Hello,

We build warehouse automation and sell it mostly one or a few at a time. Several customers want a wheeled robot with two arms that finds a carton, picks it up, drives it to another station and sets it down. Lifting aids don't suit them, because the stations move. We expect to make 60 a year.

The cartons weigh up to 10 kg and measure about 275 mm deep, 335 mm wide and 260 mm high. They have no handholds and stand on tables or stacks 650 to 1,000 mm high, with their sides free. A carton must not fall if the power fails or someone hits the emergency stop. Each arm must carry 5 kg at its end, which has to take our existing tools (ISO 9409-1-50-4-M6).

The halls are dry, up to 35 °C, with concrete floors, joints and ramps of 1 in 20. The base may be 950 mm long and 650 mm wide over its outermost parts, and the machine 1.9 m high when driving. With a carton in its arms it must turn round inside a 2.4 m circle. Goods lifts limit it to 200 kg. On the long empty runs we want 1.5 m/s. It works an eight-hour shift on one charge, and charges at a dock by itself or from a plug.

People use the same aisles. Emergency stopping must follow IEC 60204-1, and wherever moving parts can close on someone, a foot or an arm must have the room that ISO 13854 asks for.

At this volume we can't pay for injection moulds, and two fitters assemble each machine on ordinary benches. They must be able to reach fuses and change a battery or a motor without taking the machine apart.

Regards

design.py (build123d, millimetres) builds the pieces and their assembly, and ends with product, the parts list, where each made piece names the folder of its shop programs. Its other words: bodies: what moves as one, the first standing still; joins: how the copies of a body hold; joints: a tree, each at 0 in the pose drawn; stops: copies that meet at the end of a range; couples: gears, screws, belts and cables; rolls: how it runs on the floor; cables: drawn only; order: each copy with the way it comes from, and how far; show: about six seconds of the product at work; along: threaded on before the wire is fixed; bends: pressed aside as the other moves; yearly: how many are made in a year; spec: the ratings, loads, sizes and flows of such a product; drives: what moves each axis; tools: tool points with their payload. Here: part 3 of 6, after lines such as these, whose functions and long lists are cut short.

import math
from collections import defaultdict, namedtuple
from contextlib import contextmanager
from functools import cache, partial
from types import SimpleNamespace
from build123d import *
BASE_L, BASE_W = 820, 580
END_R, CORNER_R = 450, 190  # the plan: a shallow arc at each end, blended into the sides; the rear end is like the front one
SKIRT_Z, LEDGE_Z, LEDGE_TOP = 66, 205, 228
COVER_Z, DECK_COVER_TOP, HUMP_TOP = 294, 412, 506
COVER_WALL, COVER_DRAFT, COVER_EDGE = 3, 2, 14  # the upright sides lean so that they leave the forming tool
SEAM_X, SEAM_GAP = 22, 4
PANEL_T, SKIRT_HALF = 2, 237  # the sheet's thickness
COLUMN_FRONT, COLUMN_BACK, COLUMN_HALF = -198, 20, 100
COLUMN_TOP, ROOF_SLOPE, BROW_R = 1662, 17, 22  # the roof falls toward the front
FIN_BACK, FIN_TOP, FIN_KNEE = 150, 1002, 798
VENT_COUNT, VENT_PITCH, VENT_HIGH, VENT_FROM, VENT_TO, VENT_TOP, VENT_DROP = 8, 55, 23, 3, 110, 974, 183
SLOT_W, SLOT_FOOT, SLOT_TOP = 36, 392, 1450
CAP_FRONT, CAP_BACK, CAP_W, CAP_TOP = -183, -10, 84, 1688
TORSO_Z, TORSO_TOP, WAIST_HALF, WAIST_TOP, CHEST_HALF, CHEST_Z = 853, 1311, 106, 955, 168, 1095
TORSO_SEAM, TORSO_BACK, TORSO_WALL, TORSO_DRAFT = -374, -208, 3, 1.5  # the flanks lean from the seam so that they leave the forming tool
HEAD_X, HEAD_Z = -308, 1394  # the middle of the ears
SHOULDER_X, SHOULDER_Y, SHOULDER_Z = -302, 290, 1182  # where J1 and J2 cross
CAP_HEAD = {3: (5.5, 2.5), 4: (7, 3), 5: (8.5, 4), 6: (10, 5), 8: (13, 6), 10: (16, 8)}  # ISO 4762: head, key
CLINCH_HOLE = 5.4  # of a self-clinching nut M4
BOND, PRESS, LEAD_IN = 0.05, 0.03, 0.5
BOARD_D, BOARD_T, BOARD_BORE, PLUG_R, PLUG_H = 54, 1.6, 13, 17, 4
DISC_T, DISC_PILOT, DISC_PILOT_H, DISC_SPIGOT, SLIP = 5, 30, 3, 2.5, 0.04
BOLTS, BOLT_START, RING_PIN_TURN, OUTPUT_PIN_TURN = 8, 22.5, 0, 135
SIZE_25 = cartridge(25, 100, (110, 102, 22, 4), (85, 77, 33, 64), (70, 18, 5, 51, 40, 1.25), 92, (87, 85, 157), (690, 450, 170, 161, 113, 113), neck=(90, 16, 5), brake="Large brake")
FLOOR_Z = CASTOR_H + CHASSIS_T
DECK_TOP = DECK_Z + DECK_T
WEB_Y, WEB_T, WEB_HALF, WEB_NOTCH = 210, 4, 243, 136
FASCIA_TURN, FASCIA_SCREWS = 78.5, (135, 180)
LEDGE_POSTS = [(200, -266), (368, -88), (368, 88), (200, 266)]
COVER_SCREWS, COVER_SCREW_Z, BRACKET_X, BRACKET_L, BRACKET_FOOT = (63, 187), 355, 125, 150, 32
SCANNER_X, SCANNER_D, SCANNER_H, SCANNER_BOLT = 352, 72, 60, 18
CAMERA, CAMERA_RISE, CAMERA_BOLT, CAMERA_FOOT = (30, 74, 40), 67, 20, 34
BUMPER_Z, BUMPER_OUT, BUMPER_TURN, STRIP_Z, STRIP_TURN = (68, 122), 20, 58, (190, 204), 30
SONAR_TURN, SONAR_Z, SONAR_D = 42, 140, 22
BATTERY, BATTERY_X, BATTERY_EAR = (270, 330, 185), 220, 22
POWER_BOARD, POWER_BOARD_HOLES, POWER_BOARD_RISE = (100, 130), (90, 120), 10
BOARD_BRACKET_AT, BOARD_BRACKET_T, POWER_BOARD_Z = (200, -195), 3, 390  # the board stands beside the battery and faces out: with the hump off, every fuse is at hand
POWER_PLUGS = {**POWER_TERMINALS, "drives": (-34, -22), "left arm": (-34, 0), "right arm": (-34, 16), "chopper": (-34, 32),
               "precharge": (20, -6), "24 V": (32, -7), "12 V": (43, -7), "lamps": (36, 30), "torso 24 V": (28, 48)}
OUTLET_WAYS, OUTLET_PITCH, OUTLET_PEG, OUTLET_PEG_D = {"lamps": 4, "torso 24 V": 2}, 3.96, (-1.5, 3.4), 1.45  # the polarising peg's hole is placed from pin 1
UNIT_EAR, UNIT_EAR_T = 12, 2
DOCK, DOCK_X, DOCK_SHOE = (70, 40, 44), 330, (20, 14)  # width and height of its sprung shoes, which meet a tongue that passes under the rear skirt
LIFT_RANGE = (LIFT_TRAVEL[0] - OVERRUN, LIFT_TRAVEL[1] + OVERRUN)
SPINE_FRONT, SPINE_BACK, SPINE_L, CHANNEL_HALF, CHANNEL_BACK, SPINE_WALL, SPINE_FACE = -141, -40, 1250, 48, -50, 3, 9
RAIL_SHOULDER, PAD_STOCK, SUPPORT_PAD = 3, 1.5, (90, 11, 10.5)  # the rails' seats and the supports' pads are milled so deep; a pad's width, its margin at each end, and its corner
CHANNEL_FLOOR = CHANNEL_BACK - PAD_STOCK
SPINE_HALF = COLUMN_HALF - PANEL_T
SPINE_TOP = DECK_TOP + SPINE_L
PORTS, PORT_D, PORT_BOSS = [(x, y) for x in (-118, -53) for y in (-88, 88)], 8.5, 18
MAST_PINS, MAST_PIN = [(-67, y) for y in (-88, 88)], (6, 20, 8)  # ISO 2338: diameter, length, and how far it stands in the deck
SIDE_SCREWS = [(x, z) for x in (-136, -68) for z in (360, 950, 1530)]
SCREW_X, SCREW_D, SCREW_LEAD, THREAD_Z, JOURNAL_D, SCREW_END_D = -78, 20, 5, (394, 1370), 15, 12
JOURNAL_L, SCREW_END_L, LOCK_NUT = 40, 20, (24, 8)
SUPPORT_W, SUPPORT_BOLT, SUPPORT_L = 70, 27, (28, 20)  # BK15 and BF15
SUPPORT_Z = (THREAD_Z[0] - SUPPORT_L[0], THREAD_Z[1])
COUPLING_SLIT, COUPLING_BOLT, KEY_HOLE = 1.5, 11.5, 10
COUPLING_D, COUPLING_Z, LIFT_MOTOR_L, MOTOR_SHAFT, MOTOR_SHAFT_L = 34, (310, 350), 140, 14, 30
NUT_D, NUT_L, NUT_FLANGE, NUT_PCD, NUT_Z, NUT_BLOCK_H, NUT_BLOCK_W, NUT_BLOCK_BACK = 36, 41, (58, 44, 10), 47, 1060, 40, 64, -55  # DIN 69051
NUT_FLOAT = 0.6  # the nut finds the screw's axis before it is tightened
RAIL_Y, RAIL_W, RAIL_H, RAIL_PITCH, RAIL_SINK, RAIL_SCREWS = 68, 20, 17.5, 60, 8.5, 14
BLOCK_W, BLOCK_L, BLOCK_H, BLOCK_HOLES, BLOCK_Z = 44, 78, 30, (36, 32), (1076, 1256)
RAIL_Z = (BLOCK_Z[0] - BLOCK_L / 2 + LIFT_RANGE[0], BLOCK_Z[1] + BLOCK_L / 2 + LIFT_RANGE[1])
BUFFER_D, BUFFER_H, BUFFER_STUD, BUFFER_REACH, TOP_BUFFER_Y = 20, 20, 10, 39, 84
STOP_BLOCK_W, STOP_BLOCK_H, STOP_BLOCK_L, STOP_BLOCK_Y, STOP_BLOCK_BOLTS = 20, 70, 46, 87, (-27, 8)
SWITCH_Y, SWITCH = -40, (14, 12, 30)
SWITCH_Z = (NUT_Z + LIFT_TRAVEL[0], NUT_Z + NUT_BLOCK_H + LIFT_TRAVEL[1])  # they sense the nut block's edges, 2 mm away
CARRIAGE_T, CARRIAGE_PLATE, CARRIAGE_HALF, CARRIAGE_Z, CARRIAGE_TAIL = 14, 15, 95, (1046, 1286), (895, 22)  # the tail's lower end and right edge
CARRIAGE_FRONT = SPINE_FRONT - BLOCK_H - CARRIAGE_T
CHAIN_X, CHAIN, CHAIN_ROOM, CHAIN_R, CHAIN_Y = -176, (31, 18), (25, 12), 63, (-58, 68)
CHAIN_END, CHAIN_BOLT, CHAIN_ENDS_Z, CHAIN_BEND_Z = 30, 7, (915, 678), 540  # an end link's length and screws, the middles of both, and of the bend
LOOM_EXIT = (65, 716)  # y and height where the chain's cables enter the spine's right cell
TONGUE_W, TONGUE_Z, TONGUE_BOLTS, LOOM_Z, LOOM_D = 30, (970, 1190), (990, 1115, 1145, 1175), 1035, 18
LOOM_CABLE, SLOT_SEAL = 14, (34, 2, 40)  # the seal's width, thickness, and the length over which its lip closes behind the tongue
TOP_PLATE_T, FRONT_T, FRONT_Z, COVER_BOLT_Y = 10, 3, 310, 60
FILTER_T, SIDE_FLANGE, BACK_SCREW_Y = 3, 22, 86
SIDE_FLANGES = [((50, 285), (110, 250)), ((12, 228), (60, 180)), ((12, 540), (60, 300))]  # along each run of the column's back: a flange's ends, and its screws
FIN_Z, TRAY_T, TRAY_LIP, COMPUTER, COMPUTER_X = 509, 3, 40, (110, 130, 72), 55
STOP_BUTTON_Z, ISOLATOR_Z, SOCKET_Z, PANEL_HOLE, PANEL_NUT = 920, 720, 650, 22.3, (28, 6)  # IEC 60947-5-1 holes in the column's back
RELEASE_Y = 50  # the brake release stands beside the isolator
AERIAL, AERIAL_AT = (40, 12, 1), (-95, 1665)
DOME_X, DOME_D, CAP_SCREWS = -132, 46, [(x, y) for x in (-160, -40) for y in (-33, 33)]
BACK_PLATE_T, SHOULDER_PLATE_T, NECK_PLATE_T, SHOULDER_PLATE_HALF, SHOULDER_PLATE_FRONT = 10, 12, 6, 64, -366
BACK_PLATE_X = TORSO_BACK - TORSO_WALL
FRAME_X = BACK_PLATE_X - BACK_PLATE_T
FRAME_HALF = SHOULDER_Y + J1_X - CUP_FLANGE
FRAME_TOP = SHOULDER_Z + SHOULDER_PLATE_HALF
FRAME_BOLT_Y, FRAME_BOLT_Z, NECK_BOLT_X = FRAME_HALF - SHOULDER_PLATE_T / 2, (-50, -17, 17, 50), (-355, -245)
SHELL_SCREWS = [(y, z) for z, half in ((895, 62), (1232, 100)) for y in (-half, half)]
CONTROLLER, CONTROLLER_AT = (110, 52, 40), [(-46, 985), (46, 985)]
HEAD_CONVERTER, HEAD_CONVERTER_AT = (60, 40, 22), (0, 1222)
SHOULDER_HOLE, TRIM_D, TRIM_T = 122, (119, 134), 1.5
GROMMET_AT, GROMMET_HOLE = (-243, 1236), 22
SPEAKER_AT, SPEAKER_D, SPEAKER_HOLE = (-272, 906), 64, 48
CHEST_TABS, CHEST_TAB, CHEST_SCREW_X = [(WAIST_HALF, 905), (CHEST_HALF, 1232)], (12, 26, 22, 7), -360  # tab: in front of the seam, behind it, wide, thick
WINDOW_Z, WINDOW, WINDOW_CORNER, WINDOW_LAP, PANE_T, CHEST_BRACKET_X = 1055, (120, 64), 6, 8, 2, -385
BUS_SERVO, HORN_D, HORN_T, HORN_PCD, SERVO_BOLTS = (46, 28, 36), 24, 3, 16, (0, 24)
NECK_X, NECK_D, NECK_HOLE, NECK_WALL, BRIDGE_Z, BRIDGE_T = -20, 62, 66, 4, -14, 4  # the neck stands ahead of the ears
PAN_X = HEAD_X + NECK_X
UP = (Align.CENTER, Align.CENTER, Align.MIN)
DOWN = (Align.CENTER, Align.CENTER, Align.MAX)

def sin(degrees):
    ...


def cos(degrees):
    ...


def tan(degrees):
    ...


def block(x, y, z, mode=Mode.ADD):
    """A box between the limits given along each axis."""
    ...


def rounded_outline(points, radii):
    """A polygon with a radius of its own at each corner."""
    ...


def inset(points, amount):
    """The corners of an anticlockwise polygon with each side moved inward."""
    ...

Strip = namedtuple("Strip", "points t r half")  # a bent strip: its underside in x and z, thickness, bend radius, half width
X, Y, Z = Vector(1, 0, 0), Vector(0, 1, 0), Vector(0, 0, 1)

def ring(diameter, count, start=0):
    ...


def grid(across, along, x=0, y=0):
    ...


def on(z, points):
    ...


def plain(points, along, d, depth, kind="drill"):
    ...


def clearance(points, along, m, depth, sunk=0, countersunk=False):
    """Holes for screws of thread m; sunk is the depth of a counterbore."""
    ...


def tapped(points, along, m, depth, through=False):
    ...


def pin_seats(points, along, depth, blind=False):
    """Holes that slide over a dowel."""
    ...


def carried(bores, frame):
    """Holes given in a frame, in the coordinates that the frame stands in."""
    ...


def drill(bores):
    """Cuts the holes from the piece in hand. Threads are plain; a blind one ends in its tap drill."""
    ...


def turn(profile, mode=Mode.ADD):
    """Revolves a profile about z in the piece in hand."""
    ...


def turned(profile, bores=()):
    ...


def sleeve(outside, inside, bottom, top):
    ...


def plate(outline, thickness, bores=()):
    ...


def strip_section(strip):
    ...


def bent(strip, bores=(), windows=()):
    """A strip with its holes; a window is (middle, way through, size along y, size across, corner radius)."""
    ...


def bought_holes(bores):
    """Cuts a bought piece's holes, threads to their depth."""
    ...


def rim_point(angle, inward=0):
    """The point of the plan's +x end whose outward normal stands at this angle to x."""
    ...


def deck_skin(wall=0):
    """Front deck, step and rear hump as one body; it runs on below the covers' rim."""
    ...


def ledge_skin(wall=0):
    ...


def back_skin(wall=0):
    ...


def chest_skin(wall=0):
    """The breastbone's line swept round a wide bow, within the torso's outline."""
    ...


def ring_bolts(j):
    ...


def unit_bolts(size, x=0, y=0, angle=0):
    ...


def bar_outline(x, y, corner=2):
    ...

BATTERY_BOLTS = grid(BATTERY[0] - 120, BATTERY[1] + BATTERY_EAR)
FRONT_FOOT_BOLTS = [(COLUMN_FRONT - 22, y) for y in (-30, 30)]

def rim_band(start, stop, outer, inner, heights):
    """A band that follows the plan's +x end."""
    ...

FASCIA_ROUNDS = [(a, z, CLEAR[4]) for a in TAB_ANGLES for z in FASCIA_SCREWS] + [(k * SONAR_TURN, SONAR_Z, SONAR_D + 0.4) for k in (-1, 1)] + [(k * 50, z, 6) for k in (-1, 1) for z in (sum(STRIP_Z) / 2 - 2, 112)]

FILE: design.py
CAMERA_WINDOW = (CAMERA[1] + 3, CAMERA[2] + 3, 4)


def make_fascia():
    with BuildPart() as fascia:
        add(rim_band(-FASCIA_TURN, FASCIA_TURN, 0, PANEL_T, (SKIRT_Z, LEDGE_Z - 1)))
        drill([b for angle, z, d in FASCIA_ROUNDS for b in plain([(*rim_point(angle, -1), z)], (-cos(angle), -sin(angle), 0), d, 5)])
        with BuildSketch(Plane.YZ.offset(BASE_L / 2)):
            with Locations((0, FLOOR_Z + CAMERA_RISE)):
                RectangleRounded(*CAMERA_WINDOW)
        extrude(amount=10, both=True, mode=Mode.SUBTRACT)
    return fascia.part


def make_bumper():
    """A rubber safety edge with a switch strip inside."""
    with BuildPart() as bumper:
        add(rim_band(-BUMPER_TURN, BUMPER_TURN, -BUMPER_OUT, 0, BUMPER_Z))
        outside = [e for e in bumper.edges().filter_by(GeomType.CIRCLE) if min(abs(e.radius - r - BUMPER_OUT) for r in (END_R, CORNER_R)) < 0.1]
        fillet(outside, BUMPER_OUT - 3)
    return bumper.part


def make_light_strip():
    return rim_band(STRIP_TURN, FASCIA_TURN, -2.5, 0, STRIP_Z)


def make_sonar():
    """z = 0 on the panel; a nut holds it from behind."""
    return turned([(0, -22), (SONAR_D / 2, -22), (SONAR_D / 2, 0), (14, 0), (14, 3, 1), (9, 3), (9, 2), (0, 2)])


def formed(outer, inner, x, z):
    """A formed skin, trimmed to its limits in x and z."""
    add(outer)
    add(inner, mode=Mode.SUBTRACT)
    block(x, (-BASE_W, BASE_W), z, Mode.INTERSECT)


def notch(x, half, corner=11):
    """A routed opening from above, between limits in x."""
    extrude(bar_outline(x, (-half, half), corner), amount=HUMP_TOP + 1, dir=Z, mode=Mode.SUBTRACT)


LEDGE_NOTCH = ((-30, WEB_HALF + 5), WEB_Y + WEB_T + 3, 7)
LEDGE_HOLES = clearance(on(LEDGE_TOP, LEDGE_POSTS), -Z, 4, COVER_WALL)
DECK_COVER_NOTCH = ((COLUMN_FRONT - 4, SEAM_X + 30), COLUMN_HALF + 3, 10.5)
HUMP_NOTCH = ((SEAM_X - 30, FIN_BACK + 4), COLUMN_HALF + 3, 10.5)


def cover_screws(way):
    """Where the screws of the front cover (-1) or the hump (1) stand, and the way out."""
    y = BASE_W / 2 - (COVER_SCREW_Z - COVER_Z) * tan(COVER_DRAFT)
    return [(Vector(way * x, side * y, COVER_SCREW_Z), Vector(0, side * cos(COVER_DRAFT), sin(COVER_DRAFT))) for x in COVER_SCREWS for side in (-1, 1)]


def cover_holes(way):
    return [b for p, out in cover_screws(way) for b in clearance([p], -out, 4, COVER_WALL + 1)]


def make_ledge():
    with BuildPart() as ledge:
        formed(ledge_skin(), ledge_skin(COVER_WALL), (1, BASE_L), (LEDGE_Z, LEDGE_TOP))
        notch(*LEDGE_NOTCH)
        drill(LEDGE_HOLES)
    return ledge.part


def make_deck_cover():
    with BuildPart() as cover:
        formed(deck_skin(), deck_skin(COVER_WALL), (-BASE_L, SEAM_X - SEAM_GAP / 2), (COVER_Z, HUMP_TOP + 1))
        notch(*DECK_COVER_NOTCH)
        with BuildSketch(Plane.YZ.offset(-BASE_L / 2)):
            with Locations((0, DECK_TOP + CAMERA_RISE)):
                RectangleRounded(*CAMERA_WINDOW)
        extrude(amount=20, both=True, mode=Mode.SUBTRACT)
        drill(cover_holes(-1))
    return cover.part


def make_hump():
    with BuildPart() as hump:
        formed(deck_skin(), deck_skin(COVER_WALL), (SEAM_X + SEAM_GAP / 2, BASE_L), (COVER_Z, HUMP_TOP + 1))
        notch(*HUMP_NOTCH)
        drill(cover_holes(1))
    return hump.part


def angle_strip(foot, high, half, lean=0, t=3):
    """An angle whose heel is at the origin; its foot points to -x, and its leg leans that way."""
    return Strip([(-foot, 0), (0, 0), (-high * tan(lean), high)], t, t, half)


COVER_BRACKET = angle_strip(BRACKET_FOOT, COVER_SCREW_Z - DECK_TOP + 12, BRACKET_L / 2, COVER_DRAFT)
BRACKET_RISE = COVER_SCREW_Z - DECK_TOP - COVER_WALL * sin(COVER_DRAFT)
COVER_BRACKET_HOLES = (clearance(on(3, [(10 - BRACKET_FOOT, y) for y in (-50, 50)]), -Z, 4, 3)
                       + plain([(-BRACKET_RISE * tan(COVER_DRAFT), x - BRACKET_X, BRACKET_RISE) for x in COVER_SCREWS], (-cos(COVER_DRAFT), 0, -sin(COVER_DRAFT)), CLINCH_HOLE, 3))
CAMERA_BRACKET = angle_strip(CAMERA_FOOT, CAMERA_RISE + 12, 30)
CAMERA_BRACKET_HOLES = clearance(on(3, [(10 - CAMERA_FOOT, y) for y in (-CAMERA_BOLT, CAMERA_BOLT)]), -Z, 4, 3) + clearance([(0, y, CAMERA_RISE) for y in (-CAMERA_BOLT, CAMERA_BOLT)], -X, 3, 3)

BOARD_RISE = POWER_BOARD_Z - DECK_TOP
BOARD_BRACKET = angle_strip(BRACKET_FOOT, BOARD_RISE + POWER_BOARD[0] / 2 + 2, POWER_BOARD[1] / 2 + 2, t=BOARD_BRACKET_T)
BOARD_BRACKET_HOLES = (clearance(on(BOARD_BRACKET_T, [(10 - BRACKET_FOOT, y) for y in (-50, 50)]), -Z, 4, BOARD_BRACKET_T)
                       + tapped([(-BOARD_BRACKET_T, y, BOARD_RISE + z) for z, y in grid(*POWER_BOARD_HOLES)], X, 3, BOARD_BRACKET_T, through=True))
BOARD_BRACKET_WINDOWS = [((0, 0, BOARD_RISE), X, 80, 70, 10)]


def make_board_bracket():
    return bent(BOARD_BRACKET, BOARD_BRACKET_HOLES, BOARD_BRACKET_WINDOWS)


def make_cover_bracket():
    return bent(COVER_BRACKET, COVER_BRACKET_HOLES)


def make_camera_bracket():
    return bent(CAMERA_BRACKET, CAMERA_BRACKET_HOLES)


# ================================================================ electrics of the base
def camera_threads(bolt):
    return tapped([(0, y, 0) for y in (-bolt, bolt)], X, 3, 7)


def make_camera(size, bolt):
    """A depth camera that looks along x; its back is at x = 0."""
    deep, wide, high = size
    with BuildPart() as camera:
        with BuildSketch(Plane.YZ):
            RectangleRounded(wide, high, 3)
        extrude(amount=deep)
        with BuildSketch(Plane.YZ.offset(deep)):
            RectangleRounded(wide - 10, high - 10, 2)
        extrude(amount=-1, mode=Mode.SUBTRACT)
        with BuildSketch(Plane.YZ.offset(deep - 1)):
            with GridLocations(wide / 4, 1, 3, 1):
                Circle(4.5)
        extrude(amount=-1, mode=Mode.SUBTRACT)
        bought_holes(camera_threads(bolt))
    return camera.part


SCANNER_THREADS = tapped(on(0, [(-SCANNER_BOLT, 0), (SCANNER_BOLT, 0)]), -Z, 4, 8)


def make_scanner():
    r = SCANNER_D / 2
    with BuildPart() as scanner:
        Box(SCANNER_D, SCANNER_D, 20, align=DOWN)
        fillet(scanner.edges().filter_by(Axis.Z), 8)
        turn([(0, -20), (r - 1, -20), (r - 4, -SCANNER_H, 3), (0, -SCANNER_H)])
        bought_holes(SCANNER_THREADS)
    return scanner.part


def make_unit(size):
    """A boxed unit on two ears, with cooling ribs and a row of plugs on top."""
    long, wide, high = size
    with BuildPart() as unit:
        Box(long, wide, high - 4, align=UP)
        Box(long + 2 * UNIT_EAR, wide - 6, UNIT_EAR_T, align=UP)
        block((-0.4 * long, 0.4 * long), (-6, 6), (0, high))
        with GridLocations(1, wide / 5, 1, 5):
            Box(long - 6, 2, high - 1, align=UP)
        drill(clearance(on(UNIT_EAR_T, unit_bolts(size)), -Z, 4, UNIT_EAR_T))
    return unit.part


def make_dock_contact():
    """A block on two ears, with a ramped shoe for each pole."""
    (long, wide, high), (shoe, rise) = DOCK, DOCK_SHOE
    with BuildPart() as contact:
        Box(long, wide, high, align=UP)
        Box(long + 2 * UNIT_EAR, wide - 6, UNIT_EAR_T, align=UP)
        for x in (-long / 4, long / 4):
            with BuildSketch(Plane.YZ.offset(x)):
                Polygon((2 - wide / 2, high), (wide / 2 - 2, high), (3, high + rise), (-3, high + rise), align=None)
            extrude(amount=shoe / 2, both=True)
        drill(clearance(on(UNIT_EAR_T, unit_bolts(DOCK)), -Z, 4, UNIT_EAR_T))
    return contact.part


BATTERY_HOLES = clearance(on(3, BATTERY_BOLTS), -Z, 6, 3)


def make_battery():
    long, wide, high = BATTERY
    with BuildPart() as battery:
        Box(long, wide, high, align=UP)
        fillet(battery.edges().filter_by(Axis.Z), 10)
        Box(long - 90, wide + 2 * BATTERY_EAR, 3, align=UP)
        for side in (-1, 1):
            block((-60, 60), (side * wide / 2, side * (wide / 2 - 18)), (high - 50, high - 20), Mode.SUBTRACT)  # grips
            block((-long / 2 - 12, -long / 2), (side * 115, side * 145), (90, 120))  # power and data plugs
        drill(BATTERY_HOLES)
    return battery.part


def power_board_outline():
    return bar_outline((-POWER_BOARD[0] / 2, POWER_BOARD[0] / 2), (-POWER_BOARD[1] / 2, POWER_BOARD[1] / 2), 3)


def outlet_pin_one(name):
    x, y = POWER_PLUGS[name]
    return x - (OUTLET_WAYS[name] - 1) * OUTLET_PITCH / 2, y


def make_power_board():
    pegs = [(x + OUTLET_PEG[0], y + OUTLET_PEG[1]) for x, y in map(outlet_pin_one, OUTLET_WAYS)]
    return plate(power_board_outline(), BOARD_T, plain(on(0, grid(*POWER_BOARD_HOLES)), Z, 3.2, BOARD_T) + plain(on(0, pegs), Z, OUTLET_PEG_D, BOARD_T))

# ================================================================ standard parts
def socket(across, top, depth):
    with BuildSketch(Plane.XY.offset(top)) as key:
        RegularPolygon(across / 2, 6, major_radius=False)
    extrude(key.sketch, amount=-depth, mode=Mode.SUBTRACT)


def make_cap_screw(m, long):
    head, key = CAP_HEAD[m]
    with BuildPart() as screw:
        turn([(0, -long), (m / 2, -long), (m / 2, 0), (head / 2, 0), (head / 2, m), (0, m)])
        socket(key, m, m / 2)
    return screw.part


def make_button_screw(m, long):
    with BuildPart() as screw:
        turn([(0, -long), (m / 2, -long), (m / 2, 0), (0.95 * m, 0), (0.95 * m, 0.1 * m), (0.75 * m, 0.38 * m), (0.42 * m, 0.55 * m), (0, 0.55 * m)])
        socket(0.64 * m, 0.55 * m, 0.33 * m)
    return screw.part


def make_countersunk_screw(m, long):
    with BuildPart() as screw:
        turn([(0, -long), (m / 2, -long), (m / 2, -0.62 * m), (1.12 * m, 0), (0, 0)])
        socket(0.64 * m, 0, 0.4 * m)
    return screw.part


def make_tapping_screw():
    with BuildPart() as screw:
        turn([(0, -9.5), (0.3, -9.5), (1.45, -7.2), (1.45, 0), (2.75, 0), (2.75, 1.4), (1.8, 2.4), (0, 2.4)])
        with Locations((0, 0, 2.4)):
            Box(3, 0.6, 2.4, mode=Mode.SUBTRACT)
            Box(0.6, 3, 2.4, mode=Mode.SUBTRACT)
    return screw.part


def make_dowel(d, long):
    return turned([(0, 0), (d / 2, 0, 0.3), (d / 2, long, 0.3), (0, long)])


def make_weld_nut(m, square, high):
    with BuildPart() as nut:
        Box(square, square, high, align=UP)
        Cylinder(m / 2, high, align=UP, mode=Mode.SUBTRACT)
    return nut.part


def make_lock_nut_m5():
    with BuildPart() as nut:
        with BuildSketch():
            RegularPolygon(4, 6, major_radius=False)
        extrude(amount=6.2)
        turn([(2.5, 0), (4, 0), (4.7, 0.6), (4.7, 4.1), (4, 4.7), (3.75, 4.7), (3.75, 5.65), (3.2, 6.2), (2.5, 6.2)], mode=Mode.INTERSECT)
    return nut.part


def make_clinch_nut():
    return turned([(2, -0.9), (CLINCH_HOLE / 2, -0.9), (CLINCH_HOLE / 2, 0), (3.95, 0), (3.95, 2), (2, 2)])


def make_washer(outside, inside, thick):
    return sleeve(outside, inside, 0, thick)


def make_standoff(m, across, high, stud):
    with BuildPart() as post:
        with BuildSketch():
            RegularPolygon(across / 2, 6, major_radius=False)
        extrude(amount=high)
        Cylinder(m / 2, stud, align=DOWN)
        with Locations((0, 0, high)):
            Cylinder(m / 2, 2 * m + 1, align=DOWN, mode=Mode.SUBTRACT)
    return post.part


# ================================================================ lift; heights are those above the floor
def spine_section():
    """As extruded: two closed cells that carry the rails, joined behind the screw's channel."""
    cell = (SPINE_FRONT + SPINE_FACE, SPINE_BACK - SPINE_WALL), (CHANNEL_HALF + SPINE_WALL, SPINE_HALF - SPINE_WALL)
    with BuildSketch() as section:
        add(bar_outline((SPINE_FRONT - RAIL_SHOULDER, SPINE_BACK), (-SPINE_HALF, SPINE_HALF), 1))
        add(bar_outline((SPINE_FRONT - 10, CHANNEL_FLOOR), (-CHANNEL_HALF, CHANNEL_HALF), 1), mode=Mode.SUBTRACT)
        add(bar_outline((CHANNEL_BACK - 5, SPINE_BACK - 4), (10 - SUPPORT_BOLT, SUPPORT_BOLT - 10), 2), mode=Mode.SUBTRACT)
        with BuildSketch(mode=Mode.PRIVATE) as room:
            add(bar_outline(*cell, 2))
            for x in (cell[0][0], cell[0][1]):  # bosses of the screw ports
                add(bar_outline((x - 30, x + 30) if x > SCREW_X else (x - 24, x + 24), (SPINE_HALF - PORT_BOSS - 1, SPINE_HALF), 4), mode=Mode.SUBTRACT)
        add(room.sketch, mode=Mode.SUBTRACT)
        add(mirror(room.sketch, about=Plane.XZ, mode=Mode.PRIVATE), mode=Mode.SUBTRACT)
        with Locations(*PORTS):
            Circle(PORT_D / 2, mode=Mode.SUBTRACT)
    return section.sketch


RAIL_MIDDLE = sum(RAIL_Z) / 2
RAIL_BOLTS = [(k - (RAIL_SCREWS - 1) / 2) * RAIL_PITCH for k in range(RAIL_SCREWS)]
STOP_BLOCK_Z = CARRIAGE_Z[0] + LIFT_RANGE[0] - BUFFER_H - STOP_BLOCK_H / 2
RAIL_SEATS = [(-SPINE_HALF, RAIL_W / 2 - RAIL_Y), (CHANNEL_HALF, SPINE_HALF)]  # the left rail lies against a shoulder, and the right one is set by the carriage
SUPPORT_PADS = [(z - SUPPORT_PAD[1], z + long + SUPPORT_PAD[1]) for z, long in zip(SUPPORT_Z, SUPPORT_L)]
SUPPORT_BOLTS = [(y, z + long / 2) for z, long in zip(SUPPORT_Z, SUPPORT_L) for y in (-SUPPORT_BOLT, SUPPORT_BOLT)]
SWITCH_BOLTS = [(SWITCH_Y, z + k * 9) for z in SWITCH_Z for k in (-1, 1)]
TRAY_BOLTS = [(y, FIN_Z + TRAY_LIP - 12) for y in (-SUPPORT_BOLT, SUPPORT_BOLT)]
CHANNEL_WALL = SPINE_BACK - CHANNEL_FLOOR
COUPLING_CLAMPS = (COUPLING_Z[0] + 6.5, COUPLING_Z[1] - 6.5)


def at_x(x, points):
    return [Vector(x, y, z) for y, z in points]


SPINE_HOLES = (tapped(at_x(SPINE_FRONT, [(y, RAIL_MIDDLE + z) for y in (-RAIL_Y, RAIL_Y) for z in RAIL_BOLTS]), X, 5, SPINE_FACE, through=True) + plain(at_x(SPINE_FRONT, [LOOM_EXIT]), X, LOOM_D, SPINE_FACE)
               + tapped(at_x(SPINE_FRONT, [(y, STOP_BLOCK_Z + z) for y in (-STOP_BLOCK_Y, STOP_BLOCK_Y) for z in STOP_BLOCK_BOLTS]), X, 6, 11)
               + tapped(at_x(CHANNEL_BACK, SUPPORT_BOLTS), X, 6, SPINE_BACK - CHANNEL_BACK, through=True) + tapped(at_x(SPINE_BACK, SWITCH_BOLTS), -X, 3, CHANNEL_WALL, through=True)
               + tapped(at_x(SPINE_BACK, TRAY_BOLTS), -X, 4, CHANNEL_WALL, through=True) + [b for side in (-1, 1) for b in tapped([(x, side * SPINE_HALF, z) for x, z in SIDE_SCREWS], -side * Y, 4, 8)]
               + plain([(SPINE_BACK, -COUPLING_BOLT, COUPLING_CLAMPS[0])], -X, KEY_HOLE, CHANNEL_WALL) + plain(on(DECK_TOP, MAST_PINS), Z, MAST_PIN[0], MAST_PIN[1] - MAST_PIN[2] + 2, "blind ream")
               + tapped(on(DECK_TOP, PORTS), Z, 10, 24) + tapped(on(SPINE_TOP, PORTS), -Z, 10, 18))


def make_spine():
    with BuildPart() as spine:
        with BuildSketch(Plane.XY.offset(DECK_TOP)):
            add(spine_section())
        extrude(amount=SPINE_L)
        for seat in RAIL_SEATS:
            block((SPINE_FRONT - RAIL_SHOULDER, SPINE_FRONT), seat, (DECK_TOP, SPINE_TOP), Mode.SUBTRACT)
        with BuildSketch(Plane.YZ.offset(CHANNEL_FLOOR)):
            for span in SUPPORT_PADS:
                add(bar_outline((-SUPPORT_PAD[0] / 2, SUPPORT_PAD[0] / 2), span, SUPPORT_PAD[2]))
        extrude(amount=PAD_STOCK, mode=Mode.SUBTRACT)
        drill(SPINE_HOLES)
    return spine.part


def rail_section(play=0):
    """Size 20, standing on z = 0 and running along x."""
    w, n, h = RAIL_W / 2 + play, 7.3 + play, RAIL_H
    half = [(w, -play), (w, 0.45 * h), (n, 0.58 * h), (n, 0.68 * h), (w, 0.8 * h), (w, h + play)]
    with BuildSketch(Plane.YZ) as section:
        Polygon(*half, *[(-y, z) for y, z in half[::-1]], align=None)
    return section.sketch


RAIL_HOLES = clearance([(x, 0, RAIL_H) for x in RAIL_BOLTS], -Z, 5, RAIL_H, sunk=RAIL_SINK)


def make_rail():
    with BuildPart() as rail:
        extrude(rail_section(), amount=(RAIL_Z[1] - RAIL_Z[0]) / 2, both=True)
        drill(RAIL_HOLES)
    return rail.part


BLOCK_THREADS = tapped(on(BLOCK_H, grid(*BLOCK_HOLES)), -Z, 5, 6)


def make_rail_block():
    with BuildPart() as runner:
        block((-25, 25), (-BLOCK_W / 2, BLOCK_W / 2), (4.6, BLOCK_H))
        block((-BLOCK_L / 2, BLOCK_L / 2), (0.7 - BLOCK_W / 2, BLOCK_W / 2 - 0.7), (4.6, BLOCK_H - 1.3))  # end caps with wipers
        extrude(rail_section(0.1), amount=BLOCK_L, both=True, mode=Mode.SUBTRACT)
        bought_holes(BLOCK_THREADS)
    return runner.part


def make_ball_screw():
    low, high, end = *THREAD_Z, THREAD_Z[0] - JOURNAL_L
    return turned([(0, end - SCREW_END_L), (SCREW_END_D / 2, end - SCREW_END_L), (SCREW_END_D / 2, end), (JOURNAL_D / 2, end), (JOURNAL_D / 2, low), (SCREW_D / 2, low), (SCREW_D / 2, high), (JOURNAL_D / 2, high), (JOURNAL_D / 2, high + SUPPORT_L[1], 0.5), (0, high + SUPPORT_L[1])])


def make_lock_nut():
    """It clamps the fixed support's races against the screw's shoulder; z = 0 on them."""
    d, high = LOCK_NUT
    with BuildPart() as nut:
        turn([(JOURNAL_D / 2, -high), (d / 2, -high, 0.5), (d / 2, 0, 0.5), (JOURNAL_D / 2, 0)])
        Box(d - 2, d, 2 * high, mode=Mode.INTERSECT)
    return nut.part


NUT_BOLTS = ring(NUT_PCD, 4, 45) + ring(NUT_PCD, 2, 90)
BALL_NUT_HOLES = clearance(on(0, NUT_BOLTS), -Z, 6, NUT_FLANGE[2])


def make_ball_nut():
    d, flats, thick = NUT_FLANGE
    with BuildPart() as nut:
        turn([(SCREW_D / 2 + 0.05, -thick), (d / 2, -thick), (d / 2, 0), ((NUT_D - SLIP) / 2, 0), ((NUT_D - SLIP) / 2, NUT_L, 0.5), (SCREW_D / 2 + 0.05, NUT_L)])
        Box(flats, d, 3 * NUT_L, mode=Mode.INTERSECT)
        drill(BALL_NUT_HOLES)
    return nut.part


def support_holes(long):
    return clearance([(CHANNEL_BACK - SCREW_X - 32, y, long / 2) for y in (-SUPPORT_BOLT, SUPPORT_BOLT)], X, 6, 32)


def make_screw_support(long):
    back = CHANNEL_BACK - SCREW_X
    with BuildPart() as support:
        block((-20, back), (-20, 20), (0, long))
        block((back - 32, back), (-SUPPORT_W / 2, SUPPORT_W / 2), (0, long))
        turn([(0, 0), (12.1, 0), (12.1, 3.9), (14.1, 3.9), (14.1, long - 3.9), (12.1, long - 3.9), (12.1, long), (0, long)], Mode.SUBTRACT)
        drill(support_holes(long))
    return support.part


def make_support_race(long):
    return turned([(JOURNAL_D / 2, 0), (12, 0), (12, 4), (14, 4), (14, long - 4), (12, long - 4), (12, long), (JOURNAL_D / 2, long)])


COUPLING_HOLES = clearance([(-COUPLING_D / 2, COUPLING_BOLT, z) for z in COUPLING_CLAMPS], X, 4, COUPLING_D / 2, sunk=COUPLING_D / 2 - 5)
COUPLING_THREADS = tapped([(COUPLING_SLIT / 2, COUPLING_BOLT, z) for z in COUPLING_CLAMPS], X, 4, 14)


def make_coupling():
    low, high = COUPLING_Z
    middle, r = (low + high) / 2, COUPLING_D / 2
    with BuildPart() as coupling:
        turn([(MOTOR_SHAFT / 2, low), (r, low), (r, middle - 7), (r - 3, middle - 7), (r - 3, middle + 7), (r, middle + 7), (r, high), (SCREW_END_D / 2, high), (SCREW_END_D / 2, middle), (MOTOR_SHAFT / 2, middle)])
        for span in ((low, middle - 2), (middle + 2, high)):
            block((-COUPLING_SLIT / 2, COUPLING_SLIT / 2), (0, r), span, Mode.SUBTRACT)
        bought_holes(COUPLING_HOLES + COUPLING_THREADS)
    return coupling.part


def make_lift_motor_shaft():
    return turned([(0, -30), (10, -30), (10, 2), (MOTOR_SHAFT / 2, 2), (MOTOR_SHAFT / 2, MOTOR_SHAFT_L, 0.5), (0, MOTOR_SHAFT_L)])


def make_buffer():
    return turned([(0, -BUFFER_STUD), (3, -BUFFER_STUD), (3, 0), (BUFFER_D / 2, 0), (BUFFER_D / 2, BUFFER_H, 1), (0, BUFFER_H)])


BUFFER_SEAT = Plane((STOP_BLOCK_H / 2, 0, BUFFER_REACH), Y, X).location
CHAIN_BOLTS = [(CHAIN_ENDS_Z[1] - STOP_BLOCK_Z + k * CHAIN_BOLT, -STOP_BLOCK_W / 2, SPINE_FRONT - CHAIN_X) for k in (-1, 1)]
STOP_BLOCK_HOLES = (clearance(on(STOP_BLOCK_L, [(x, 0) for x in STOP_BLOCK_BOLTS]), -Z, 6, STOP_BLOCK_L) + tapped([BUFFER_SEAT.position], -X, 6, BUFFER_STUD + 2)
                    + tapped(CHAIN_BOLTS, Y, 4, STOP_BLOCK_W, through=True))


def make_stop_block():
    """Stands on the spine, and holds a buffer in the way of the carriage's edge; the right one also holds the energy chain."""
    with BuildPart() as stop:
        Box(STOP_BLOCK_H, STOP_BLOCK_W, STOP_BLOCK_L, align=UP)
        drill(STOP_BLOCK_HOLES)
    return stop.part


CHAIN_WALL = (CHAIN[1] - CHAIN_ROOM[1]) / 2
CHAIN_END_HOLES = clearance([(0, k * CHAIN_BOLT, CHAIN_WALL) for k in (-1, 1)], -Z, 4, CHAIN_WALL, countersunk=True)


def make_chain_end():
    """The open end link of the energy chain, which runs along y; z = 0 where it is screwed on."""
    with BuildPart() as end:
        Box(CHAIN[0], CHAIN_END, CHAIN[1], align=UP)
        with Locations((0, 0, CHAIN_WALL)):
            Box(CHAIN_ROOM[0], CHAIN_END, CHAIN[1], align=UP, mode=Mode.SUBTRACT)
        drill(CHAIN_END_HOLES)
    return end.part


def make_loom_bush():
    """Squeezed into its hole, it grips the loom; z = 0 under its flange."""
    bore, shank = LOOM_CABLE / 2 + 0.2, LOOM_D / 2 + 0.4
    return turned([(bore, -9, 1), (shank, -9, 1), (shank, 0), (shank + 2, 0), (shank + 2, 2), (bore, 2, 1)])


SWITCH_HOLES = clearance([(0, 0, -9), (0, 0, 9)], -X, 3, SWITCH[0])


def make_limit_switch():
    with BuildPart() as switch:
        block((-SWITCH[0], 0), (-SWITCH[1] / 2, SWITCH[1] / 2), (-SWITCH[2] / 2, SWITCH[2] / 2))
        drill(SWITCH_HOLES)
    return switch.part


NUT_BLOCK_BOLTS = grid(48, 22)
NUT_BLOCK_X = (CARRIAGE_FRONT + CARRIAGE_T - SCREW_X, NUT_BLOCK_BACK - SCREW_X)
NUT_BLOCK_WINDOW = (-50, 38, 44, 9)  # x, length, width, corner
NUT_BLOCK_HOLES = tapped(on(0, NUT_BOLTS), Z, 6, 12) + tapped([(NUT_BLOCK_X[0], y, NUT_BLOCK_H / 2 + z) for y, z in NUT_BLOCK_BOLTS], X, 6, 13)


def make_nut_block():
    with BuildPart() as holder:
        block(NUT_BLOCK_X, (-NUT_BLOCK_W / 2, NUT_BLOCK_W / 2), (0, NUT_BLOCK_H))
        with BuildSketch():
            Circle((NUT_D + NUT_FLOAT) / 2)
            with Locations((NUT_BLOCK_WINDOW[0], 0)):
                RectangleRounded(*NUT_BLOCK_WINDOW[1:])
        extrude(amount=NUT_BLOCK_H, mode=Mode.SUBTRACT)
        drill(NUT_BLOCK_HOLES)
    return holder.part


# Plates across the robot are drawn in y and height, and their thickness runs along x.
BLOCK_BOLTS = [p for y in (-RAIL_Y, RAIL_Y) for z in BLOCK_Z for p in grid(*BLOCK_HOLES[::-1], y, z)]
CARRIAGE_NUT_BOLTS = [(y, NUT_Z + NUT_BLOCK_H / 2 + z) for y, z in NUT_BLOCK_BOLTS]
TONGUE_POINTS = [(0, z) for z in TONGUE_BOLTS]
TAIL_EDGE = CHAIN_Y[0] + CHAIN[1] / 2
CARRIAGE_HOLES = (clearance(on(0, BLOCK_BOLTS), Z, 5, CARRIAGE_T) + clearance(on(0, CARRIAGE_NUT_BOLTS), Z, 6, CARRIAGE_T) + tapped(on(0, TONGUE_POINTS), Z, 8, CARRIAGE_T, through=True)
                  + plain([(0, LOOM_Z, 0)], Z, LOOM_D, CARRIAGE_T) + tapped([(TAIL_EDGE, CHAIN_ENDS_Z[0] + k * CHAIN_BOLT, CHAIN_X - CARRIAGE_FRONT) for k in (-1, 1)], X, 4, 11))
TONGUE_T = CARRIAGE_FRONT - BACK_PLATE_X
TONGUE_HOLES = clearance(on(0, TONGUE_POINTS), Z, 8, TONGUE_T) + plain([(0, LOOM_Z, 0)], Z, LOOM_D, TONGUE_T)


def carriage_outline():
    with BuildSketch() as outline:
        add(bar_outline((-CARRIAGE_HALF, CARRIAGE_HALF), CARRIAGE_Z, 6))
        with Locations((-CARRIAGE_HALF, sum(BLOCK_Z) / 2), (CARRIAGE_HALF, sum(BLOCK_Z) / 2)):
            RectangleRounded(100, 110, 20, mode=Mode.SUBTRACT)
        (end, right), root = CARRIAGE_TAIL, CARRIAGE_Z[0]  # the tail carries the tongue's foot and the energy chain
        add(rounded_outline([(TAIL_EDGE, end), (-right, end), (right, TONGUE_Z[0] - 5), (right, root), (TAIL_EDGE, root)], (3, 10, 10, 0, 0)))
    return outline.sketch


def make_carriage():
    return plate(carriage_outline(), CARRIAGE_T, CARRIAGE_HOLES)


def make_tongue():
    with BuildPart() as tongue:
        block((-TONGUE_W / 2, TONGUE_W / 2), TONGUE_Z, (0, TONGUE_T))
        drill(TONGUE_HOLES)
    return tongue.part


# ================================================================ column covers
def roof(x):
    return COLUMN_TOP - (COLUMN_BACK - x) * tan(ROOF_SLOPE)


TOP_PLATE_X = (COLUMN_FRONT + FRONT_T, COLUMN_BACK - PANEL_T)
TOP_BOLT_Z = SPINE_TOP + TOP_PLATE_T / 2
TOP_BUFFERS = [(SPINE_FRONT - BUFFER_REACH, y) for y in (-TOP_BUFFER_Y, TOP_BUFFER_Y)]
TOP_PLATE_HOLES = (clearance(on(TOP_PLATE_T, PORTS), -Z, 10, TOP_PLATE_T) + tapped(on(TOP_PLATE_T, TOP_BUFFERS), -Z, 6, TOP_PLATE_T, through=True)
                   + [b for x, way in zip(TOP_PLATE_X, (X, -X)) for b in tapped([(x, y, TOP_PLATE_T / 2) for y in (-COVER_BOLT_Y, COVER_BOLT_Y)], way, 4, 9)])


def top_plate_outline():
    with BuildSketch() as outline:
        add(bar_outline(TOP_PLATE_X, (0.5 - SPINE_HALF, SPINE_HALF - 0.5)))
        add(bar_outline((TOP_PLATE_X[0] + 25, TOP_PLATE_X[1] - 25), (-68, 68), 15), mode=Mode.SUBTRACT)
    return outline.sketch


def make_top_plate():
    return plate(top_plate_outline(), TOP_PLATE_T, TOP_PLATE_HOLES)


VENT_FLOOR = FIN_Z + 7
COLUMN_SIDE_HOLES = clearance(on(PANEL_T, SIDE_SCREWS), -Z, 4, PANEL_T)
BACK_LINE = [(FIN_BACK, FIN_Z), (FIN_BACK, FIN_KNEE), (COLUMN_BACK, FIN_TOP), (COLUMN_BACK, COLUMN_TOP - 1)]
BACK_INSIDE = inset([*BACK_LINE, (COLUMN_FRONT, COLUMN_TOP - 1), (COLUMN_FRONT, FIN_Z)], PANEL_T)[:4]
# A frame for each flange of a side: on the back's outside, x pointing out of it and y up along it
FLANGE_FRAMES = [Pos(*a) * Rot(Z=math.degrees(math.atan2(a[0] - b[0], b[1] - a[1]))) for a, b in zip(BACK_LINE, BACK_LINE[1:])]
FLANGE_ROOT = -3 * PANEL_T  # the back's thickness, and the bend's outer radius
FLANGE_HOLES = [b for at, (_, places) in zip(FLANGE_FRAMES, SIDE_FLANGES) for b in carried(plain([(-PANEL_T, y, COLUMN_HALF - BACK_SCREW_Y) for y in places], -X, CLINCH_HOLE, PANEL_T), at)]


def column_side_outline():
    """The flat of a side, up to where its flanges bend."""
    (fin, _), knee, nape, (back, _) = BACK_INSIDE
    points = [(COLUMN_FRONT, FRONT_Z), (back, FRONT_Z), (back, FIN_Z - 12), (fin, FIN_Z - 12), knee, nape, (back, roof(back)), (COLUMN_FRONT, roof(COLUMN_FRONT))]
    with BuildSketch() as outline:
        add(rounded_outline(points, (0, 0, 3, 2, 2, 4, 1.5, BROW_R)))
        for at, ((start, end), _) in zip(FLANGE_FRAMES, SIDE_FLANGES):
            with Locations(at * Pos(FLANGE_ROOT, start)):
                Rectangle(SIDE_FLANGE, end - start, align=Align.MIN, mode=Mode.SUBTRACT)
            with Locations(*[at * Pos(0, y) for y in (start - PANEL_T / 2, end + PANEL_T / 2)]):  # reliefs
                SlotOverall(2 * (PANEL_T - FLANGE_ROOT), PANEL_T, mode=Mode.SUBTRACT)
        with BuildSketch(mode=Mode.SUBTRACT):
            for top in (VENT_TOP - k * VENT_PITCH for k in range(VENT_COUNT)):
                Polygon((VENT_FROM, top), (VENT_FROM, top - VENT_HIGH), (VENT_TO, top - VENT_DROP - VENT_HIGH), (VENT_TO, top - VENT_DROP), align=None)
            add(bar_outline((VENT_FROM - 10, VENT_TO + 10), (VENT_FLOOR, VENT_TOP + 10)), mode=Mode.INTERSECT)
    return outline.sketch


def make_right_column_side():
    """z = 0 outside; three flanges turn in, and bear the column's back with its stop button."""
    with BuildPart() as side:
        extrude(column_side_outline(), amount=PANEL_T, dir=Z)
        for at, ((start, end), _) in zip(FLANGE_FRAMES, SIDE_FLANGES):
            with BuildSketch(Plane(at * Plane.XZ.offset(-end).location)):
                add(strip_section(Strip([(FLANGE_ROOT - 1, 0), (-PANEL_T, 0), (-PANEL_T, SIDE_FLANGE)], PANEL_T, PANEL_T, 0)))
            extrude(amount=end - start)
        drill(COLUMN_SIDE_HOLES + FLANGE_HOLES)
    return side.part


def make_left_column_side():
    with BuildPart() as side:
        add(mirror(make_right_column_side(), about=Plane.XY.offset(PANEL_T / 2), mode=Mode.PRIVATE))
    return side.part


def vent_filter_outline():
    return rounded_outline([(VENT_FROM - 8, VENT_FLOOR - 3), (VENT_TO + 8, VENT_FLOOR - 3), (VENT_TO + 8, VENT_TOP - VENT_DROP + 6), (VENT_FROM + 4, VENT_TOP + 12), (VENT_FROM - 8, VENT_TOP + 12)], (2,) * 5)


def make_vent_filter():
    return plate(vent_filter_outline(), FILTER_T)


PANEL_HALF = SPINE_HALF - 0.3
ROOF_OUT = Vector(-sin(ROOF_SLOPE), 0, cos(ROOF_SLOPE))
COLUMN_FRONT_STRIP = Strip([(COLUMN_BACK - 4, roof(COLUMN_BACK - 4)), (COLUMN_FRONT, roof(COLUMN_FRONT)), (COLUMN_FRONT, FRONT_Z)], FRONT_T, BROW_R - FRONT_T, PANEL_HALF)
FRONT_SCREWS = [(y, TOP_BOLT_Z) for y in (-COVER_BOLT_Y, COVER_BOLT_Y)]
FRONT_FOOT_SCREWS = [(y, DECK_TOP + 28) for y in (-COVER_BOLT_Y, COVER_BOLT_Y)]
CAP_SEATS = [Vector(x, y, roof(x)) for x, y in CAP_SCREWS]
COLUMN_FRONT_HOLES = (clearance(at_x(COLUMN_FRONT, FRONT_SCREWS), X, 4, FRONT_T) + plain(at_x(COLUMN_FRONT, FRONT_FOOT_SCREWS), X, CLINCH_HOLE, FRONT_T) + clearance(CAP_SEATS, -ROOF_OUT, 3, FRONT_T)
                      + plain([(DOME_X + 10, 0, roof(DOME_X + 10))], -ROOF_OUT, 30, FRONT_T))
COLUMN_FRONT_WINDOWS = [((COLUMN_FRONT, 0, (SLOT_TOP + SLOT_FOOT) / 2), X, SLOT_W, SLOT_TOP - SLOT_FOOT, 6)]
FRONT_FOOT = angle_strip(32, 40, 75)
FRONT_FOOT_HOLES = clearance(on(3, [(x - COLUMN_FRONT, y) for x, y in FRONT_FOOT_BOLTS]), -Z, 4, 3) + clearance([(0, y, z - DECK_TOP) for y, z in FRONT_FOOT_SCREWS], -X, 4, 3)
FIN_OUT = Vector(FIN_TOP - FIN_KNEE, 0, FIN_BACK - COLUMN_BACK).normalized()
STOP_BUTTON_AT = Vector(COLUMN_BACK + (FIN_TOP - STOP_BUTTON_Z) * (FIN_BACK - COLUMN_BACK) / (FIN_TOP - FIN_KNEE), 0, STOP_BUTTON_Z)
COLUMN_BACK_STRIP = Strip(BACK_LINE, PANEL_T, PANEL_T, COLUMN_HALF)
BACK_FOOT_SCREWS = [(y, FIN_Z + TRAY_LIP - 12) for y in (-COVER_BOLT_Y, COVER_BOLT_Y)]
FIN_FITTINGS = {"Isolator switch": (0, ISOLATOR_Z), "Charging socket": (0, SOCKET_Z), "Brake release": (RELEASE_Y, ISOLATOR_Z)}
FLANGE_SCREWS = [(b.at - b.along * PANEL_T, b.along) for b in FLANGE_HOLES]
COLUMN_BACK_HOLES = (clearance(at_x(COLUMN_BACK, FRONT_SCREWS) + at_x(FIN_BACK, BACK_FOOT_SCREWS), -X, 4, PANEL_T) + plain([STOP_BUTTON_AT], -FIN_OUT, PANEL_HOLE, PANEL_T)
                     + plain(at_x(FIN_BACK, FIN_FITTINGS.values()), -X, PANEL_HOLE, PANEL_T)
                     + [b for side in (-1, 1) for at, way in FLANGE_SCREWS for b in clearance([(at.X, side * BACK_SCREW_Y, at.Y)], (way.X, 0, way.Y), 4, PANEL_T)])
TRAY = Strip([(SPINE_BACK, FIN_Z + TRAY_LIP), (SPINE_BACK, FIN_Z), (FIN_BACK - PANEL_T, FIN_Z), (FIN_BACK - PANEL_T, FIN_Z + TRAY_LIP)], TRAY_T, TRAY_T, 80)
TRAY_HOLES = (clearance(at_x(SPINE_BACK, TRAY_BOLTS), X, 4, TRAY_T) + plain(at_x(FIN_BACK - PANEL_T, BACK_FOOT_SCREWS), -X, CLINCH_HOLE, TRAY_T)
              + plain(on(FIN_Z + TRAY_T, unit_bolts(COMPUTER, COMPUTER_X + 10)), -Z, CLINCH_HOLE, TRAY_T))
TRAY_WINDOWS = [((SPINE_BACK + 22, 0, FIN_Z), Z, 120, 20, 6)]


def make_column_front():
    return bent(COLUMN_FRONT_STRIP, COLUMN_FRONT_HOLES, COLUMN_FRONT_WINDOWS)


def make_slot_seal():
    """Half of the slot's closure: a slit lip, which parts round the tongue."""
    (wide, thick, closing), (low, high), lip, parted = SLOT_SEAL, TONGUE_Z, 0.5, TONGUE_W / 2 + 0.2
    with BuildPart() as seal:
        with BuildSketch(Plane.YZ):
            Polygon((lip, SLOT_FOOT - 5), (wide, SLOT_FOOT - 5), (wide, SLOT_TOP + 5), (lip, SLOT_TOP + 5), (lip, high + closing), (parted, high), (parted, low), (lip, low - closing), align=None)
        extrude(amount=thick / 2, both=True)
    return seal.part


def make_front_foot():
    return bent(FRONT_FOOT, FRONT_FOOT_HOLES)


def make_column_back():
    return bent(COLUMN_BACK_STRIP, COLUMN_BACK_HOLES)


def make_computer_tray():
    return bent(TRAY, TRAY_HOLES, TRAY_WINDOWS)


def make_column_cap():
    """A hollow block on the sloping roof; it carries the top camera and hides the aerials."""
    def side_view(wall):
        front, back = CAP_FRONT + wall, CAP_BACK - wall
        return rounded_outline([(front, roof(front) - wall), (back, roof(back) - wall), (back, CAP_TOP - wall), (front, CAP_TOP - wall)], (0, 0, 14 - wall, 0 if wall else 2))

    with BuildPart() as cap:
        for wall, mode in ((0, Mode.ADD), (3, Mode.SUBTRACT)):
            with BuildSketch(Plane.XZ):
                add(side_view(wall))
            extrude(amount=CAP_W / 2 - wall, both=True, mode=mode)
        for seat in CAP_SEATS:
            with Locations(Plane(seat, Y, ROOF_OUT)):
                Box(14, 10, 14, align=UP)
        drill(plain(CAP_SEATS, ROOF_OUT, 2.3, 10) + plain([(DOME_X, 0, CAP_TOP)], -Z, PANEL_HOLE, 3))
    return cap.part


def make_top_camera():
    with BuildPart() as dome:
        turn([(0, -12), (11, -12), (11, 0), (DOME_D / 2 + 4, 0), (DOME_D / 2 + 4, 6, 2), (0, 6)])
        with BuildSketch(Plane.XZ):
            with Locations((0, 5)):
                Circle(DOME_D / 2 - 3)
            with Locations((0, 5)):
                Rectangle(DOME_D, DOME_D, align=(Align.MIN, Align.MIN), mode=Mode.INTERSECT)
        revolve(axis=Axis.Z)
    return dome.part


def make_aerial():
    return plate(bar_outline((-AERIAL[0] / 2, AERIAL[0] / 2), (-AERIAL[1] / 2, AERIAL[1] / 2), 1), AERIAL[2])


def make_charging_socket():
    """With its cap on; z = 0 on the panel."""
    return turned([(0, -45), (10.5, -45), (10.5, -13), (11, -13), (11, 0), (15, 0), (15, 3), (13, 3), (13, 12, 1.5), (0, 12)])


def make_stop_button():
    """A 40 mm mushroom in a 22 mm hole, with its contacts behind; z = 0 on the panel."""
    return turned([(0, -45), (10.5, -45), (10.5, -13), (11, -13), (11, 0), (14.75, 0), (14.75, 11), (9, 11), (9, 20), (20, 20), (20, 32, 4), (10, 39), (0, 39)])


def make_rotary_switch(d):
    with BuildPart() as switch:
        turn([(0, -45), (10.5, -45), (10.5, -13), (11, -13), (11, 0), (d / 2, 0), (d / 2, 8, 2), (0, 8)])
        block((3 - d / 2, d / 2 - 3), (-4, 4), (8, 24))
    return switch.part


# ================================================================ torso
FRAME_BOLT_POINTS = [(side * FRAME_BOLT_Y, SHOULDER_Z + z) for side in (-1, 1) for z in FRAME_BOLT_Z]
CHEST_BRACKET_BOLTS = [(0, WINDOW_Z - 92), (0, WINDOW_Z - 112)]
CONTROLLER_BOLTS = [p for y, z in CONTROLLER_AT for p in unit_bolts(CONTROLLER, y, z, 90)] + unit_bolts(HEAD_CONVERTER, *HEAD_CONVERTER_AT)
BACK_PLATE_HOLES = (clearance(on(BACK_PLATE_T, FRAME_BOLT_POINTS), -Z, 6, BACK_PLATE_T, countersunk=True) + clearance(on(BACK_PLATE_T, TONGUE_POINTS), -Z, 8, BACK_PLATE_T) + plain([(0, LOOM_Z, BACK_PLATE_T)], -Z, LOOM_D, BACK_PLATE_T)
                    + tapped(on(BACK_PLATE_T, SHELL_SCREWS + CONTROLLER_BOLTS + CHEST_BRACKET_BOLTS), -Z, 4, BACK_PLATE_T, through=True))


def back_plate_outline():
    half = [(74, TORSO_Z + 30), (74, 985), (FRAME_HALF + 3, CHEST_Z + 20), (FRAME_HALF + 3, FRAME_TOP)]
    with BuildSketch() as outline:
        add(rounded_outline(half + [(-y, z) for y, z in half[::-1]], (6, 40, 10, 4, 4, 10, 40, 6)))
        with Locations((-62, 1150), (62, 1150)):
            RectangleRounded(60, 110, 15, mode=Mode.SUBTRACT)
    return outline.sketch


def make_back_plate():
    return plate(back_plate_outline(), BACK_PLATE_T, BACK_PLATE_HOLES)


SHOULDER_PLATE_X = (SHOULDER_PLATE_FRONT - SHOULDER_X, FRAME_X - SHOULDER_X)
SHOULDER_PLATE_HOLES = (tapped(on(SHOULDER_PLATE_T, ring_bolts(SIZE_25)), -Z, 4, SHOULDER_PLATE_T, through=True) + tapped([(SHOULDER_PLATE_X[1], z, SHOULDER_PLATE_T / 2) for z in FRAME_BOLT_Z], -X, 6, 13)
                        + tapped([(x - SHOULDER_X, SHOULDER_PLATE_HALF, SHOULDER_PLATE_T / 2) for x in NECK_BOLT_X], -Y, 5, 11) + pin_seats(on(SHOULDER_PLATE_T, ring(SIZE_25.pcd, 1, RING_PIN_TURN - 90)), -Z, SHOULDER_PLATE_T))


def make_shoulder_plate():
    """About J1; x as the robot's, y up."""
    with BuildPart() as cheek:
        block(SHOULDER_PLATE_X, (-SHOULDER_PLATE_HALF, SHOULDER_PLATE_HALF), (0, SHOULDER_PLATE_T))
        Cylinder(SIZE_25.pilot / 2, SHOULDER_PLATE_T, align=UP, mode=Mode.SUBTRACT)
        chamfer(cheek.edges().filter_by(GeomType.CIRCLE), LEAD_IN)
        drill(SHOULDER_PLATE_HOLES)
    return cheek.part


NECK_PLATE_BOLTS = [(x, side * FRAME_BOLT_Y) for x in NECK_BOLT_X for side in (-1, 1)]
PAN_SERVO_BOLTS = [(PAN_X + x, 0) for x in SERVO_BOLTS]
NECK_PLATE_HOLES = clearance(on(NECK_PLATE_T, NECK_PLATE_BOLTS), -Z, 5, NECK_PLATE_T) + clearance(on(NECK_PLATE_T, PAN_SERVO_BOLTS), -Z, 3, NECK_PLATE_T)

def neck_plate_outline():
    with BuildSketch() as outline:
        add(bar_outline((SHOULDER_PLATE_FRONT, FRAME_X - 10), (-FRAME_HALF, FRAME_HALF), 4))
        with Locations((HEAD_X + 8, -62), (HEAD_X + 8, 62)):
            RectangleRounded(96, 84, 15, mode=Mode.SUBTRACT)
    return outline.sketch


def make_neck_plate():
    return plate(neck_plate_outline(), NECK_PLATE_T, NECK_PLATE_HOLES)


CHEST_BRACKET = Strip([(CHEST_BRACKET_X, WINDOW_Z + 12), (CHEST_BRACKET_X, WINDOW_Z - 80), (FRAME_X - 3, WINDOW_Z - 80), (FRAME_X - 3, WINDOW_Z - 122)], 3, 3, 17)
CHEST_CAMERA_BOLT = 10
CHEST_BRACKET_HOLES = clearance([(CHEST_BRACKET_X, y, WINDOW_Z) for y in (-CHEST_CAMERA_BOLT, CHEST_CAMERA_BOLT)], X, 3, 3) + clearance(at_x(FRAME_X - 3, CHEST_BRACKET_BOLTS), X, 4, 3)


def make_chest_bracket():
    return bent(CHEST_BRACKET, CHEST_BRACKET_HOLES)


def flank(side, half, x, z):
    """A frame on the back shell's drafted side: z points out, x toward the back."""
    y = half - (x - TORSO_SEAM) * tan(TORSO_DRAFT)
    return Plane((x, side * y, z), (cos(TORSO_DRAFT), -side * sin(TORSO_DRAFT), 0), (sin(TORSO_DRAFT), side * cos(TORSO_DRAFT), 0)).location


CHEST_SCREW_FRAMES = [flank(side, half, CHEST_SCREW_X, z) for half, z in CHEST_TABS for side in (-1, 1)]
BACK_SHELL_HOLES = (clearance(at_x(TORSO_BACK, SHELL_SCREWS), -X, 4, TORSO_WALL) + [b for at in CHEST_SCREW_FRAMES for b in carried(clearance([(0, 0, 0)], -Z, 3, TORSO_WALL + 1), at)])
TONGUE_SLOT = ((-TONGUE_W / 2 - 3, TONGUE_W / 2 + 3), (TONGUE_Z[0] - 3, TONGUE_Z[1] + 3), 5)
FLANK_ROUNDS = [((SHOULDER_X, SHOULDER_Z), SHOULDER_HOLE, CHEST_HALF), (SPEAKER_AT, SPEAKER_HOLE, WAIST_HALF), (GROMMET_AT, GROMMET_HOLE, CHEST_HALF)]


def make_back_shell():
    with BuildPart() as shell:
        formed(back_skin(), back_skin(TORSO_WALL), (TORSO_SEAM + 0.4, 0), (0, COLUMN_TOP))
        with BuildSketch(Plane.YZ.offset(TORSO_BACK)):
            add(bar_outline(*TONGUE_SLOT))
        extrude(amount=5, both=True, mode=Mode.SUBTRACT)
        with BuildSketch(Plane.XZ):
            for at, d, _ in FLANK_ROUNDS:
                with Locations(at):
                    Circle(d / 2)
        extrude(amount=BASE_W, both=True, mode=Mode.SUBTRACT)
        drill(plain([(PAN_X, 0, TORSO_TOP)], -Z, NECK_HOLE, 10) + BACK_SHELL_HOLES)
    return shell.part


def make_chest_shell():
    with BuildPart() as shell:
        formed(chest_skin(), chest_skin(TORSO_WALL), (-BASE_L, TORSO_SEAM - 0.4), (0, COLUMN_TOP))
        with BuildSketch(Plane.YZ.offset(TORSO_SEAM - 20)):
            with Locations((0, WINDOW_Z)):
                RectangleRounded(*WINDOW, WINDOW_CORNER)
        extrude(amount=-60, mode=Mode.SUBTRACT)
    return shell.part


def make_chest_window():
    """A pane that laps behind the opening."""
    with BuildPart() as pane:
        add(chest_skin(TORSO_WALL + BOND))
        add(chest_skin(TORSO_WALL + BOND + PANE_T), mode=Mode.SUBTRACT)
        with Locations((TORSO_SEAM - 50, 0, WINDOW_Z)):
            Box(60, WINDOW[0] + 2 * WINDOW_LAP, WINDOW[1] + 2 * WINDOW_LAP, mode=Mode.INTERSECT)
    return pane.part
